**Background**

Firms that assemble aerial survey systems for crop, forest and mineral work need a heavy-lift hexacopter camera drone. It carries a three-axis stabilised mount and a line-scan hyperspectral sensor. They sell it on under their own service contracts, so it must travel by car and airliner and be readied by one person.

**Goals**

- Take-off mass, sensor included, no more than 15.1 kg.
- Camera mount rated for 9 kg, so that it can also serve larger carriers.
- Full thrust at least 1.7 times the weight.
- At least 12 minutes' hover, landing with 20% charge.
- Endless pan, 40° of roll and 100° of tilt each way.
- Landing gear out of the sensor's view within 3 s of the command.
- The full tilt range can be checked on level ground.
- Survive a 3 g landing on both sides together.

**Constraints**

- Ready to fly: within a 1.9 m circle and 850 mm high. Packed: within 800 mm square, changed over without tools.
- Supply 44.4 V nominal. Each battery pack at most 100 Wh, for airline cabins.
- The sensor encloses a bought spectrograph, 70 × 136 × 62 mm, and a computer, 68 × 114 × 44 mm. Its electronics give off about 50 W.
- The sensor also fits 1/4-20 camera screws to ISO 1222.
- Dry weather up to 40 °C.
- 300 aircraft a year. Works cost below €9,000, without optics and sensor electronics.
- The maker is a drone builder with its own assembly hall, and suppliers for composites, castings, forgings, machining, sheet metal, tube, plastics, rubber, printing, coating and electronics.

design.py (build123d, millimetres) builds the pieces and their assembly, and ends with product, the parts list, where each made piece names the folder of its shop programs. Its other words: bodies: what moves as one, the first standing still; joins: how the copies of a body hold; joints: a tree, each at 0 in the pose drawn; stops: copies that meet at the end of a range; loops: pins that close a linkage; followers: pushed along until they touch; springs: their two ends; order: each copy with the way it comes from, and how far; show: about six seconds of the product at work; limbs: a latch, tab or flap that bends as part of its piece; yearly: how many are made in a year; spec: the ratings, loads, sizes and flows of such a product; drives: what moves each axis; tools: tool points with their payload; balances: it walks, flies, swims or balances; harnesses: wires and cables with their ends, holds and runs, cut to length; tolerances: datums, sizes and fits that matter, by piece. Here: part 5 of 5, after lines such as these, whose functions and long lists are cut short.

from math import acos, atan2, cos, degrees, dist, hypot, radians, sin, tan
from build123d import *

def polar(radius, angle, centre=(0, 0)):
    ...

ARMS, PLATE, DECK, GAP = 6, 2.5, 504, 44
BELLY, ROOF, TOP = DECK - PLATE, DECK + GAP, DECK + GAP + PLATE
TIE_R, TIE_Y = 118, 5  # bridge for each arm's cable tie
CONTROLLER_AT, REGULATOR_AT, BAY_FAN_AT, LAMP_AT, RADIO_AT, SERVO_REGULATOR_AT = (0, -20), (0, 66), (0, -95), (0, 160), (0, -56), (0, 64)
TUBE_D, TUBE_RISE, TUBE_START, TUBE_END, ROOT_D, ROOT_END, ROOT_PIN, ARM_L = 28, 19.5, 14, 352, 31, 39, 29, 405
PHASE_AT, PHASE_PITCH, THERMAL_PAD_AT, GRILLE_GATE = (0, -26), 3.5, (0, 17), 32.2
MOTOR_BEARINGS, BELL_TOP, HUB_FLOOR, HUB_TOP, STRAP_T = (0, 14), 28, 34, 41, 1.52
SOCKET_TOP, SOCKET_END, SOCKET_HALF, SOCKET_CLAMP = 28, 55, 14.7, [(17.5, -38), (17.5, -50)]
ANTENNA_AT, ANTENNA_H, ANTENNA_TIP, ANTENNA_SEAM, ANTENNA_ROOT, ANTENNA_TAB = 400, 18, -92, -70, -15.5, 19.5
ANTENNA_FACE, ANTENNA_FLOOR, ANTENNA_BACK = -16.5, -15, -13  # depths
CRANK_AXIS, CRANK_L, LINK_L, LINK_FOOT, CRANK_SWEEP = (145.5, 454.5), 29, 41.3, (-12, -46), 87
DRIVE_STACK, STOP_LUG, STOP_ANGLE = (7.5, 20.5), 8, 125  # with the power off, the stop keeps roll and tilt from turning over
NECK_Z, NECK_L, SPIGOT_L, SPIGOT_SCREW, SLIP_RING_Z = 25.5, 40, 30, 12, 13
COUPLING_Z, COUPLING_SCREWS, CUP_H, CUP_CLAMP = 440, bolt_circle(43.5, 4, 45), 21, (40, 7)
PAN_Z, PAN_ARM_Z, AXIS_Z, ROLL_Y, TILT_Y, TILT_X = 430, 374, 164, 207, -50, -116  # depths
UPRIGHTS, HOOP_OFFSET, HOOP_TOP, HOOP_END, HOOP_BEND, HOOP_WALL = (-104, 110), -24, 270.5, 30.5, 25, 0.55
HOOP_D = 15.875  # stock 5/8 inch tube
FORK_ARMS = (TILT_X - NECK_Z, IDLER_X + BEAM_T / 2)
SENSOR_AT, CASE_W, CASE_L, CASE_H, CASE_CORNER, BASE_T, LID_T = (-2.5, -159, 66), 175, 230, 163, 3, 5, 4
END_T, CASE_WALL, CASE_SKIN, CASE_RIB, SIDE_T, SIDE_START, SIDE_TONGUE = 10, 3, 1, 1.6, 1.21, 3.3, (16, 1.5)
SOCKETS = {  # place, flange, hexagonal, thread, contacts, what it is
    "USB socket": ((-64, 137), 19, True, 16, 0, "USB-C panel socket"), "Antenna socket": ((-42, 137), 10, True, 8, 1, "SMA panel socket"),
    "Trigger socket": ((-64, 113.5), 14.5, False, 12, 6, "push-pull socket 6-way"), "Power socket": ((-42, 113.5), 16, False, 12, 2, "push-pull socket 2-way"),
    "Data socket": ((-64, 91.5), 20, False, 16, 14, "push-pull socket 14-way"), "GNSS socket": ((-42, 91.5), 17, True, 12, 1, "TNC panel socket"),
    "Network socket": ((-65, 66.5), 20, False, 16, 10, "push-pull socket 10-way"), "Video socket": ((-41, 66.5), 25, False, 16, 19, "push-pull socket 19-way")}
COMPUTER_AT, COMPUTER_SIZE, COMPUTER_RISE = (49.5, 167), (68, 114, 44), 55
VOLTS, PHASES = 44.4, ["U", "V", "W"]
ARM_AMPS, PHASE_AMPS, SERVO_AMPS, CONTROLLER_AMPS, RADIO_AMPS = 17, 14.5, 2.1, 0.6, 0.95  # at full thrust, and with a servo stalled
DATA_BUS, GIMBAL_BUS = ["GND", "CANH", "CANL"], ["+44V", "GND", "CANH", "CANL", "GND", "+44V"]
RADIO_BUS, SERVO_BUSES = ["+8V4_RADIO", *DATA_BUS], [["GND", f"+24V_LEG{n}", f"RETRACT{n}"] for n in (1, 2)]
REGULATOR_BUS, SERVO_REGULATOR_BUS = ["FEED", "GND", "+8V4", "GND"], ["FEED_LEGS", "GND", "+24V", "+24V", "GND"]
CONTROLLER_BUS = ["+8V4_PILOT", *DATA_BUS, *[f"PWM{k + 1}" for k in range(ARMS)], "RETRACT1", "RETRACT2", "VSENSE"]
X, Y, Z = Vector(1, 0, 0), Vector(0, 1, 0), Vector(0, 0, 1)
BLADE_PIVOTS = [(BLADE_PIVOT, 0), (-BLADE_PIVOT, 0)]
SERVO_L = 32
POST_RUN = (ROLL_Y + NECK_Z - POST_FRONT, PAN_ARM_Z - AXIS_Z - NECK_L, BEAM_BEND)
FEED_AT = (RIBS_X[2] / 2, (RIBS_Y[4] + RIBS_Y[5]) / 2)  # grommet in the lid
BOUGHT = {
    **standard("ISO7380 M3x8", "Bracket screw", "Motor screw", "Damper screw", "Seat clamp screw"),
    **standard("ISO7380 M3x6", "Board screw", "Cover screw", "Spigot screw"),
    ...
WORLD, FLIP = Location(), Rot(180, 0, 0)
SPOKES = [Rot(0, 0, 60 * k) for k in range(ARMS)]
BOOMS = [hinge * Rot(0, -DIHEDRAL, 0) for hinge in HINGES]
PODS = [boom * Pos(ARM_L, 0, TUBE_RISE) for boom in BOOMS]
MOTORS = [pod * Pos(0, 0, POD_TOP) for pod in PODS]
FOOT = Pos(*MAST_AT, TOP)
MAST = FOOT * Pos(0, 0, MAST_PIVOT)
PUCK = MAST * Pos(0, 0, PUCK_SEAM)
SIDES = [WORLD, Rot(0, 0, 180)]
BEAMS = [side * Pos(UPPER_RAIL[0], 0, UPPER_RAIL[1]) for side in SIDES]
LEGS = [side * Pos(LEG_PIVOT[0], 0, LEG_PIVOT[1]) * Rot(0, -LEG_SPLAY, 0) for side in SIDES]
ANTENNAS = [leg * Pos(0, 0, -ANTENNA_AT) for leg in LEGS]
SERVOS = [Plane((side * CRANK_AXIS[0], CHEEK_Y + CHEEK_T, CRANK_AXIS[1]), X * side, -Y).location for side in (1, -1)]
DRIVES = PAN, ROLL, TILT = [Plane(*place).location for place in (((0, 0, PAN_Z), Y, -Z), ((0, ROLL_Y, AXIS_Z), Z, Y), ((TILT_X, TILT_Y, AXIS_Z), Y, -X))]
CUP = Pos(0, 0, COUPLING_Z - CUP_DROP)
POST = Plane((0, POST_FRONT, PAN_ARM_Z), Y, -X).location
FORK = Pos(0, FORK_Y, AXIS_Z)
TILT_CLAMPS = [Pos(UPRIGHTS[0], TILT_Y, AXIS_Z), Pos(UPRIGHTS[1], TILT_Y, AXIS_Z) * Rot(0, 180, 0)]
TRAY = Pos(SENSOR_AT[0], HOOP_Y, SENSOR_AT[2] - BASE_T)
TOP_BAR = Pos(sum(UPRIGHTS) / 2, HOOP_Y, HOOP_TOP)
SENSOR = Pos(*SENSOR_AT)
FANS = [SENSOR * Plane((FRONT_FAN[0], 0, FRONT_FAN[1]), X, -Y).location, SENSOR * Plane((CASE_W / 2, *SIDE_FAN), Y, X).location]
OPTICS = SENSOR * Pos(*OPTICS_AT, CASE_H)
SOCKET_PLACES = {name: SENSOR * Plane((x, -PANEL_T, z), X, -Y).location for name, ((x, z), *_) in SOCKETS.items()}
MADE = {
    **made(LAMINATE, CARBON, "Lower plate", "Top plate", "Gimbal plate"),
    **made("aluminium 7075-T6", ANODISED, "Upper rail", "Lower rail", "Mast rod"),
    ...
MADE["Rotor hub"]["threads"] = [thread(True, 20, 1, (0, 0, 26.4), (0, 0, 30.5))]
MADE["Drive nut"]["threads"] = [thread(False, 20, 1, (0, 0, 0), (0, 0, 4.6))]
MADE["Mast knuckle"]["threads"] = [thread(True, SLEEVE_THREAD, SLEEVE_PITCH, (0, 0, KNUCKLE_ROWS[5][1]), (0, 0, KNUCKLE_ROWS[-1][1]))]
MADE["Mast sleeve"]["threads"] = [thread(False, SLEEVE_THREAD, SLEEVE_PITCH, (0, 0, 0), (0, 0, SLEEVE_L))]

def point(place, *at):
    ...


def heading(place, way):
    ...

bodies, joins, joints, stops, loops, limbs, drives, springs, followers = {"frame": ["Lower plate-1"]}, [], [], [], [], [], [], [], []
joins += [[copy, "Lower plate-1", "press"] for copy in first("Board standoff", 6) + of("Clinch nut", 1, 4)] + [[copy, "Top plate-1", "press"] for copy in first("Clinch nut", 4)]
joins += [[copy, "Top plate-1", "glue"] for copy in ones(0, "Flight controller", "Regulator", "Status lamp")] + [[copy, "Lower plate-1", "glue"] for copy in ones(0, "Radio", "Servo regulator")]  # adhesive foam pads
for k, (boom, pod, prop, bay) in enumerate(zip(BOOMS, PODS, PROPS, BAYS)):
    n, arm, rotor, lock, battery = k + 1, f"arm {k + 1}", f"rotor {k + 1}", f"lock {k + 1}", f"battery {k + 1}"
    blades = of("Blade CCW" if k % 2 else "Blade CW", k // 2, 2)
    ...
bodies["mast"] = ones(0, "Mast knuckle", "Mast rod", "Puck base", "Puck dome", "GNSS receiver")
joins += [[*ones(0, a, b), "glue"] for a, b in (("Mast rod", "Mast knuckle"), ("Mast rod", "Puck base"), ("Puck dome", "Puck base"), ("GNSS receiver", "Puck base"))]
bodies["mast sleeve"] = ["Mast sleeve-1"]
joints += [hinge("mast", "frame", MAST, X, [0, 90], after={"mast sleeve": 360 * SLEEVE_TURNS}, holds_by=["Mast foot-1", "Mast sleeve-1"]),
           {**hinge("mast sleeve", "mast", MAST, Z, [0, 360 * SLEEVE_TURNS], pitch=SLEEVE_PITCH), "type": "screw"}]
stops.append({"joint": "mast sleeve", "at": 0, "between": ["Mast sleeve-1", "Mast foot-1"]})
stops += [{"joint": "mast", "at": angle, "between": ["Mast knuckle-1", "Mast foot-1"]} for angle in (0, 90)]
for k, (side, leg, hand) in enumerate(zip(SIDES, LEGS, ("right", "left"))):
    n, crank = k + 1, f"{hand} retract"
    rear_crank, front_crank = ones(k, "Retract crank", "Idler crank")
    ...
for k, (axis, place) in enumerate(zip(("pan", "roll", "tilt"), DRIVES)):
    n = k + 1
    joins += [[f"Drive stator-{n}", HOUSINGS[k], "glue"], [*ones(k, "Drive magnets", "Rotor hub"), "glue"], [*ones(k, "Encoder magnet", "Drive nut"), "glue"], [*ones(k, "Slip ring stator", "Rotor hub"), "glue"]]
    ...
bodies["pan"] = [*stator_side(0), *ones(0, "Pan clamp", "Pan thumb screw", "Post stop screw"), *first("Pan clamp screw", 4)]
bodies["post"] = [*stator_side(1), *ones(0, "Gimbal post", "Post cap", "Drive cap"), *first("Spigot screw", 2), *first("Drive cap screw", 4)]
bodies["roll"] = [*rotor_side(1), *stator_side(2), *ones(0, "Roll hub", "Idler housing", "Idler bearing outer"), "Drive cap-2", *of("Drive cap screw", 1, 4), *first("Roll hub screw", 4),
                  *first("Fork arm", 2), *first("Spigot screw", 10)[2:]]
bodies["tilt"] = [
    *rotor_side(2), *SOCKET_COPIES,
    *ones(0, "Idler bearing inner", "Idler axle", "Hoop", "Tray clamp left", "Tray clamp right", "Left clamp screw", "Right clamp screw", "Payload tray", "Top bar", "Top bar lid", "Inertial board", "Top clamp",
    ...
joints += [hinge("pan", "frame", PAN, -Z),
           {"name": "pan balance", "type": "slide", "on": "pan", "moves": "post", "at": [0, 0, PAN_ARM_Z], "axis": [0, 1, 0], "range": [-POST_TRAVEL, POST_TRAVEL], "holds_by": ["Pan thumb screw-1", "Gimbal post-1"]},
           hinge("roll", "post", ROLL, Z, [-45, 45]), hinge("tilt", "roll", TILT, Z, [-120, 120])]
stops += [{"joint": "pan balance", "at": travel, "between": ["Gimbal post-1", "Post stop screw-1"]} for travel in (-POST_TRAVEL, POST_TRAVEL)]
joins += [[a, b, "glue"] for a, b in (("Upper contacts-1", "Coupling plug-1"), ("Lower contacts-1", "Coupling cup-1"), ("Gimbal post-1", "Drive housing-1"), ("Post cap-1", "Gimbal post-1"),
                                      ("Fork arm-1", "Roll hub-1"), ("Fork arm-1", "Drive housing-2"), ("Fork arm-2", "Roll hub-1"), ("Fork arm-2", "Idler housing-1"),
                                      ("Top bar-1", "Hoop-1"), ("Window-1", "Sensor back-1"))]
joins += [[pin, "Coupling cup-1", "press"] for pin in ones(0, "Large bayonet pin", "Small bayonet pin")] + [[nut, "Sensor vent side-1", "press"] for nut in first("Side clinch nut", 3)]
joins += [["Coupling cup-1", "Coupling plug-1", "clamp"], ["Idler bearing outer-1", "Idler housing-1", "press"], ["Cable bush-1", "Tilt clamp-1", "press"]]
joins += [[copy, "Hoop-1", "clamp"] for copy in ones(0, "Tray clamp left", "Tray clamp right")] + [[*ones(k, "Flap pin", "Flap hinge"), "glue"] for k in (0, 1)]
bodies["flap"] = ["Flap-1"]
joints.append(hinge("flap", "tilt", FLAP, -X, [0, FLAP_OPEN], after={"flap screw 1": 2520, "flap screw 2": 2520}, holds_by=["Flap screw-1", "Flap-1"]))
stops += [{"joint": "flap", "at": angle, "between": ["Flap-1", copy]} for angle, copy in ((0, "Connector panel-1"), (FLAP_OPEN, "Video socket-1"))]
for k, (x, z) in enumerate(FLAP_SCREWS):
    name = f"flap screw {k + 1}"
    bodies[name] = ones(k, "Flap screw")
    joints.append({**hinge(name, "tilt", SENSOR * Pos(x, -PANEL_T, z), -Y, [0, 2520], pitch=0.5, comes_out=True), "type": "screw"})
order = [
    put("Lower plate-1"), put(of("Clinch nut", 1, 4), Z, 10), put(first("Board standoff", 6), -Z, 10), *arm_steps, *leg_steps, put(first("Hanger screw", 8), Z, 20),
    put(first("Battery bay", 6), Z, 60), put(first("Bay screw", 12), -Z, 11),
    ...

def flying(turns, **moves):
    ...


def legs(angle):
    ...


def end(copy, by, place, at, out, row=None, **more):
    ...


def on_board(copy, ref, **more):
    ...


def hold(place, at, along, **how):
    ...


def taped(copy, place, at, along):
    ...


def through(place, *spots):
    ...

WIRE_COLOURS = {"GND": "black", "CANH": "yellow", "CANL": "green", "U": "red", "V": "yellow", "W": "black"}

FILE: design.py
def wires(nets, gauge, amps, signal_gauge=None, start="a", finish="b"):
    """A silicone wire for each net, pin to pin."""
    rows = []
    for pin, net in enumerate(nets, 1):
        live = net[0] == "+" or net.startswith(("FEED", "GIMBAL"))
        power = live or net in ("GND", *PHASES)
        colour = WIRE_COLOURS.get(net, "red" if live else "white")
        rows.append([net, f"{start}.{pin}", f"{finish}.{pin}", f"AWG{gauge if power else signal_gauge or gauge} {colour} silicone", amps if power else 0.02])
    return rows


def lead(name, after, a, b, way, conductors, cover=None, **holds):
    """A harness with two ends; conductors are wires, or one ready-made cable."""
    run = ["a", *way, "b"]
    return {"name": name, "after": after, "ends": {"a": a, "b": b}, "holds": holds, "runs": [{"via": run, "cover": cover} if cover else run],
            **({"wires": conductors} if isinstance(conductors, list) else {"cables": [{**conductors, "from": "a", "to": "b"}]})}


UPPER_DECK, UNDERSIDE, POWER, CONTROLLER = Pos(0, 0, TOP), Pos(0, 0, BELLY), "Power board-1", "Flight controller-1"
gimbal_wires = wires(GIMBAL_BUS, 26, 2.5, 28)
COMPUTER_SIDE, COMPUTER_FRONT = COMPUTER_AT[0] - COMPUTER_SIZE[0] / 2, COMPUTER_AT[1] - COMPUTER_SIZE[1] / 2
SOCKET_LEADS = {  # length, and place of the port on the computer's side
    "USB socket": (182, 145, 91), "Antenna socket": (148, 122, 91), "Trigger socket": (204, 168, 77), "Power socket": (152, 122, 77),
    "Data socket": (182, 145, 77), "GNSS socket": (45,), "Network socket": (185, 150, 63), "Video socket": (162, 124, 63)}
harnesses = []
for k, (spoke, boom, pod) in enumerate(zip(SPOKES, BOOMS, PODS)):
    n, controller = k + 1, f"Speed controller-{k + 1}"
    harnesses += [
        {"name": f"Arm {n}", "after": "@power",
         "ends": {"supply": on_board(POWER, f"J{10 + n}"), "throttle": on_board(POWER, f"J{20 + n}"),
                  "load": on_board(controller, "J1", out=heading(pod, -X)), "input": on_board(controller, "J2", out=heading(pod, -X))},
         "holds": {"tie": hold(spoke, (TIE_R, TIE_Y, DECK + 4), X, tie="Lower plate-1"), "split": hold(pod, (-75, 6, 0), X)},
         "runs": [["supply", 46, "tie"], ["throttle", 55, "tie"], {"via": ["tie", 410, *through(boom, (-18, 0, 14), (5, 0, 23), (60, 0, TUBE_RISE)), "split"], "cover": "braid"},
                  {"via": ["split", 52, "load"], "cover": "braid"}, {"via": ["split", 55, "input"], "cover": "braid"}],  # sleeved against the pod's cast throat
         "wires": wires(["GND", "+44V"], 14, ARM_AMPS, None, "supply", "load") + wires([f"PWM{n}>PWM", "GND"], 28, 0.02, None, "throttle", "input")},
        lead(f"Motor {n}", controller, end(f"Motor stator-{n}", "lead", MOTORS[k], (*PHASE_AT, 6.5), -Z, X, pitch=PHASE_PITCH), on_board(controller, "J3"),
             [27, *through(pod, (0, -27, 11), (0, -29.5, 5), (0, -28, 0))], wires(PHASES, 16, PHASE_AMPS))]

for k, (side, leg, antenna, sign) in enumerate(zip(SIDES, LEGS, ANTENNAS, (1, -1))):
    harnesses += [
        lead(f"Servo {k + 1}", "Radio-1", end(f"Servo case-{k + 1}", "lead", SERVOS[k], (4, 0, -SERVO_L), -Z, X), on_board(POWER, f"J{34 + k}"),
             [75, *through(UNDERSIDE, (156 * sign, 68, -38), (161 * sign, 54, -15)), "edge", 65, "tape", 95, *through(UNDERSIDE, (62 * sign, 44, -3), (30 * sign, 26, -13))], wires(SERVO_BUSES[k], 22, SERVO_AMPS, 26),
             edge=taped("Lower plate-1", UNDERSIDE, (146 * sign, 42, -2), X * -sign), tape=taped("Lower plate-1", UNDERSIDE, (86 * sign, 44, -2), X * -sign)),
        lead(f"Antenna {k + 1}", f"Dipole-{k + 1}", end(f"Dipole-{k + 1}", "lead", antenna, (ANTENNA_SEAM + 43, ANTENNA_FLOOR + 0.8, 0), X), end("Radio-1", "U.FL", UNDERSIDE, (29 * sign, -42, -6), X * sign, exit=[0, 1, 0], after="Radio-1"),
             [470, *through(antenna, (-8, -14.2, 0), (0, -10, 0), (0, 0, 15)), *through(leg, (0, 0, -SOCKET_END), (-3, 0, -SOCKET_TOP), (-13, 0, -5)), "tie", 52, "tape", 70,
              *through(UNDERSIDE, (55 * sign, -2, -3))], {"kind": "coax", "d": 1.13}, tie=hold(BEAMS[k], (-5.4, 0, -16), Z, tie=f"Retract beam-{k + 1}"),
             tape=taped("Lower plate-1", side * UNDERSIDE, (70, 0, -0.7), -X))]

for k, (axis, place) in enumerate(zip(("Pan", "Roll", "Tilt"), DRIVES)):
    harnesses.append(lead(f"{axis} motor", f"Driver board-{k + 1}", end(f"Drive stator-{k + 1}", "lead", place, (*PHASE_AT, DRIVE_STACK[1] + 2), Z, X), on_board(f"Driver board-{k + 1}", "J3", out=heading(place, Z)),
                          [28, *through(place, (0, -29.8, 33), (0, -29.8, 38), (0, -27, 41))], wires(PHASES, 26, 1.8)))
    harnesses.append(lead(f"Slip ring {k + 1}", f"Driver board-{k + 1}", end(f"Slip ring rotor-{k + 1}", "lead", place, (0, 0, SLIP_RING_Z + 20), Z, -X),
                          on_board(f"Driver board-{k + 1}", "J1", fitted_in_place=True), [17], gimbal_wires))

harnesses += [
    lead("Controller", "@top deck", end(CONTROLLER, "JST GH 13", UPPER_DECK, (-12, 1, 10), Y, X), on_board(POWER, "J31"), [55], wires(CONTROLLER_BUS, 26, CONTROLLER_AMPS, 28)),
    lead("Regulator", "@top deck", end("Regulator-1", "lead", UPPER_DECK, (14, 49, 7), -Y, X), on_board(POWER, "J32"), [55], wires(REGULATOR_BUS, 22, CONTROLLER_AMPS + RADIO_AMPS)),
    lead("Bay fan", "@top deck", end("Bay fan-1", "lead", UPPER_DECK, (10, -75, 3), Y, X), end(CONTROLLER, "JST GH 2", UPPER_DECK, (0, -41, 8), -Y, X), [36], wires(["+5V", "GND"], 28, 0.12)),
    lead("Status lamp", "@top deck", end("Status lamp-1", "lead", UPPER_DECK, (0, 146.5, 3), -Y, X), end(CONTROLLER, "JST GH 3", UPPER_DECK, (-32, -20, 8), -X, Y),
         [110, *through(UPPER_DECK, (0, 120, 3), (-30, 98, 3)), "tape", 95, *through(UPPER_DECK, (-50, -5, 5))], wires(["+5V", "GND", "LAMP"], 28, 0.2), tape=taped("Top plate-1", UPPER_DECK, (-40, 60, 1.2), -Y)),
    lead("GNSS", "@top deck", end("GNSS receiver-1", "lead", PUCK, (0, 7, -1.4), -Z, X, pitch=1), end(CONTROLLER, "JST GH 4", UPPER_DECK, (32, -20, 8), X, Y, fitted_in_place=True),
         [34, "high", 106, "low", 54, *through(FOOT, (0, 15, 36)), "foot", 45, *through(FOOT, (-4, 16, 5)), "deck", 80, *through(UPPER_DECK, (66, 18, 3), (54, -5, 5))], wires(["+5V", *DATA_BUS], 28, 0.1), "sleeve",
         high=taped("Mast rod-1", MAST, (0, 3.7, 130), -Z), low=hold(MAST, (0, 3.7, 25), -Z, tie="Mast rod-1"), foot=hold(FOOT, (0, 7.7, 20), -Z, tie="Mast foot-1"),
         deck=taped("Top plate-1", UPPER_DECK, (88, 18, 1.7), -X)),
    lead("Radio", "Radio-1", end("Radio-1", "JST GH 4", UNDERSIDE, (13, -34, -12), Y, X), on_board(POWER, "J36"), [27], wires(RADIO_BUS, 26, RADIO_AMPS, 28)),
    lead("Servo supply", "Radio-1", end("Servo regulator-1", "lead", UNDERSIDE, (0, SERVO_REGULATOR_AT[1] - 17, -10), -Y, X), on_board(POWER, "J37"), [45], wires(SERVO_REGULATOR_BUS, 22, 2.5)),
    lead("Gimbal feed", "Radio-1", on_board(POWER, "J33"), end("Upper contacts-1", "JST EH 6", WORLD, (0, 0, COUPLING_Z + 5), Z, X),
         [96, *through(UNDERSIDE, (-8, -4, -11), (-22, -8, -14), (-14, -2, -18), (-2, 0, -24))], wires([net.replace("+44V", "GIMBAL>+44V") for net in GIMBAL_BUS], 26, 2.5, 28)),
    lead("Coupling", "Coupling cup-1", end("Slip ring stator-1", "lead", PAN, (0, 0, SLIP_RING_Z), -Z, X), end("Lower contacts-1", "solder", CUP, (0, 0, 5), -Z, Y, pitch=1.5),
         [58, *[point(PAN, *polar(4.6, 90 * k), 8 - 1.5 * k) for k in range(7)]], gimbal_wires),
    lead("Post", "Gimbal post-1", on_board("Driver board-2", "J2", fitted_in_place=True), on_board("Driver board-1", "J2", fitted_in_place=True),
         [433, *through(ROLL, (33, 0, 30), (72, 0, 30)), *through(POST, (POST_RUN[0], 95, 0), (245, 26, 0), (180, 0, 0), (110, 2, -12), (45, 4, 0), (58, -7, 0))], gimbal_wires, "braid"),
    lead("Fork", "@tilt drive", end("Slip ring stator-2", "lead", ROLL, (0, 0, SLIP_RING_Z), -Z, X), on_board("Driver board-3", "J2", fitted_in_place=True),
         [369, *through(FORK, (-4, 2, 0), (-30, 0, 0), (-60, 0, 0), (-116, -26, 0), (FORK_ARMS[0], -90, 0)), *through(TILT, (72, 0, 30), (33, 0, 30))], gimbal_wires, "braid"),
    lead("Cage", "@top bar", end("Slip ring stator-3", "lead", TILT, (0, 0, SLIP_RING_Z), -Z, Y), on_board("Inertial board-1", "J1", fitted_in_place=True),
         [135, *through(TILT_CLAMPS[0], (1, 4, 0), (2, 15, 0), (0, 24, 14), (0, 0, 36)), "upright", 125, *through(TOP_BAR, (-102, 22, -12), (-85, 40, 0), (-65, 44, 0))], gimbal_wires, "braid",
         upright=taped("Hoop-1", TILT_CLAMPS[0], (0, HOOP_OFFSET + HOOP_D / 2 + 2.6, 62), Z)),
    lead("Payload", "@lid", end("Computer-1", "XT30", SENSOR, (COMPUTER_SIDE, 212, 76), -X, Z, fitted_in_place=True), on_board("Inertial board-1", "J2", after="@sensor"),
         [150, "grommet", 95, *through(TOP_BAR, (0, 70, -2))], {"kind": "2x0.5 silicone cable", "d": 4.5, "cores": [["GND", "1", "1", "black", 2.3], ["+22V", "2", "2", "red", 2.3]]},
         grommet=hold(SENSOR, (*FEED_AT, CASE_H + LID_T - CASE_SKIN / 2), Z, by="Grommet-1")),
    lead("Front fan", "Side bezel-1", end("Sensor fan-1", "lead", FANS[0], (0, -6, 0), -Z, X), end("Computer-1", "JST GH 2", SENSOR, (30, COMPUTER_FRONT, 76), -Y, X),
         [160, *through(SENSOR, (24, 14, 85), (30, 22, 54))], wires(["+12V", "GND"], 28, 0.13)),
    lead("Side fan", "Side bezel-1", end("Sensor fan-2", "lead", FANS[1], (6, 0, 0), -Z, Y), end("Computer-1", "JST GH 2", SENSOR, (72, COMPUTER_FRONT, 76), -Y, X), [74], wires(["+12V", "GND"], 28, 0.13)),
    lead("Navigation", "Side bezel-1", end("Navigation board-1", "JST SH 6", SENSOR, (40, 44, 96), Y, X), end("Computer-1", "JST GH 6", SENSOR, (48, COMPUTER_FRONT, 90), -Y, X), [70],
         wires(["+12V", "GND", "TX>RX", "RX>TX", "PPS", "EVENT"], 28, 0.35)),  # the last two stamp each scan line with its time
    lead("Detector", "Side bezel-1", end("Spectrograph-1", "USB-C", OPTICS, (-14.5, -55, -32), -X, Y), end("Computer-1", "USB-C", SENSOR, (COMPUTER_SIDE, 168, 91), -X, Y),
         [135, *through(SENSOR, (-15, 104, 126), (-32, 145, 106))], {"kind": "USB cable", "d": 3.2, "amps": 0.5}),
    lead("Storage", "Computer-1", end("Storage bay-1", "lead", SENSOR, (5, 42, 35), Z), end("Computer-1", "USB-C", SENSOR, (55, COMPUTER_FRONT, 63), -Y, X), [115], {"kind": "USB cable", "d": 3.2, "amps": 0.6})]

for name, (*_, contacts, _) in SOCKETS.items():  # USB-C and U.FL plugs pass the sockets' holes; the other housings go on after threading
    signals = wires([f"IO{n + 1}" for n in range(contacts)], 30, 0.02)
    plug, conductors = {0: ("USB-C", {"kind": "USB cable", "d": 3.2, "amps": 0.9}), 1: ("U.FL", {"kind": "coax", "d": 1.13}), 2: ("XT30", wires(["GND", "+22V"], 20, 2.3)),
                        10: ("RJ45", {"kind": "Cat6", "d": 3.8}), 19: ("JST SH 20", {"kind": "HDMI cable", "d": 3.6})}.get(contacts, (f"JST GH {contacts}", signals))
    fitting = {"exit": [0, -1, 0]} if contacts == 1 else {"fitted_in_place": contacts > 1}
    length, *port = SOCKET_LEADS[name]
    if port:
        inner = end("Computer-1", plug, SENSOR, (COMPUTER_SIDE, *port), -X, Z if contacts == 1 else Y, **fitting)
    else:
        inner = end("Navigation board-1", plug, SENSOR, (-8, 26.6, 80), Y, exit=[-1, 0, 0])
    harnesses.append(lead(name, "@panel", end(f"{name}-1", "lead", SOCKET_PLACES[name], (0, 0, -12), -Z, X, pitch=1 if contacts > 2 else 3), inner, [length], conductors))

product = {
    "name": "Heavy-lift hexacopter with cage gimbal and hyperspectral sensor",
    "yearly": 300,
    "pieces": {**MADE, **BOUGHT},
    "bodies": bodies, "joins": joins, "joints": joints, "stops": stops, "loops": loops, "limbs": limbs, "springs": springs, "followers": followers, "drives": drives,
    "tools": [{"on": "Payload tray-1", "at": [0, TILT_Y, AXIS_Z], "payload_kg": 5.6}],  # the gimbal's 9 kg, less the sensor; the aircraft has no payload to spare
    "balances": True,  # it flies
    "harnesses": harnesses,
    "tolerances": {"together": [["Retract beam", "Upper rail"]],  # the two pins' holes are reamed with the rail clamped in its beam
                   **{name: {"features": [{"at": [x, y, z], "d": 4, "size": "H7", "position": zone} for x, y in BLADE_PIVOTS]}  # any strap fits any hub
                      for name, z, zone in (("Propeller hub", HUB_FLOOR - 0.5, 0.03), ("Propeller strap", STRAP_T / 2, 0.05))}},
    "order": order,
    "show": [{"move": flying(4, **legs(CRANK_SWEEP)), "seconds": 2.3, "steady": True},
             {"move": flying(7, pan=150, tilt=90), "seconds": 1.7, "steady": True},
             {"move": flying(9, pan=260, roll=45, tilt=-20), "seconds": 1.2, "steady": True},
             {"move": flying(11, pan=360, roll=0, tilt=0), "seconds": 1.2, "steady": True},
             {"move": flying(15, **legs(0)), "seconds": 2.3, "steady": True}],
    "spec": {"grams": 15100,
             "size": [None, None, 759], "volts": VOLTS, "mates": [["Sensor base-1", "1/4-20"]],
             "loads": [{"on": "Motor pod-1", "newtons": 50, "way": heading(PODS[0], Z), "at": point(MOTORS[0])},  # full thrust
                       {"on": "Payload tray-1", "newtons": 88, "way": [0, 0, -1], "at": point(TRAY)}]},  # the gimbal's rating
}
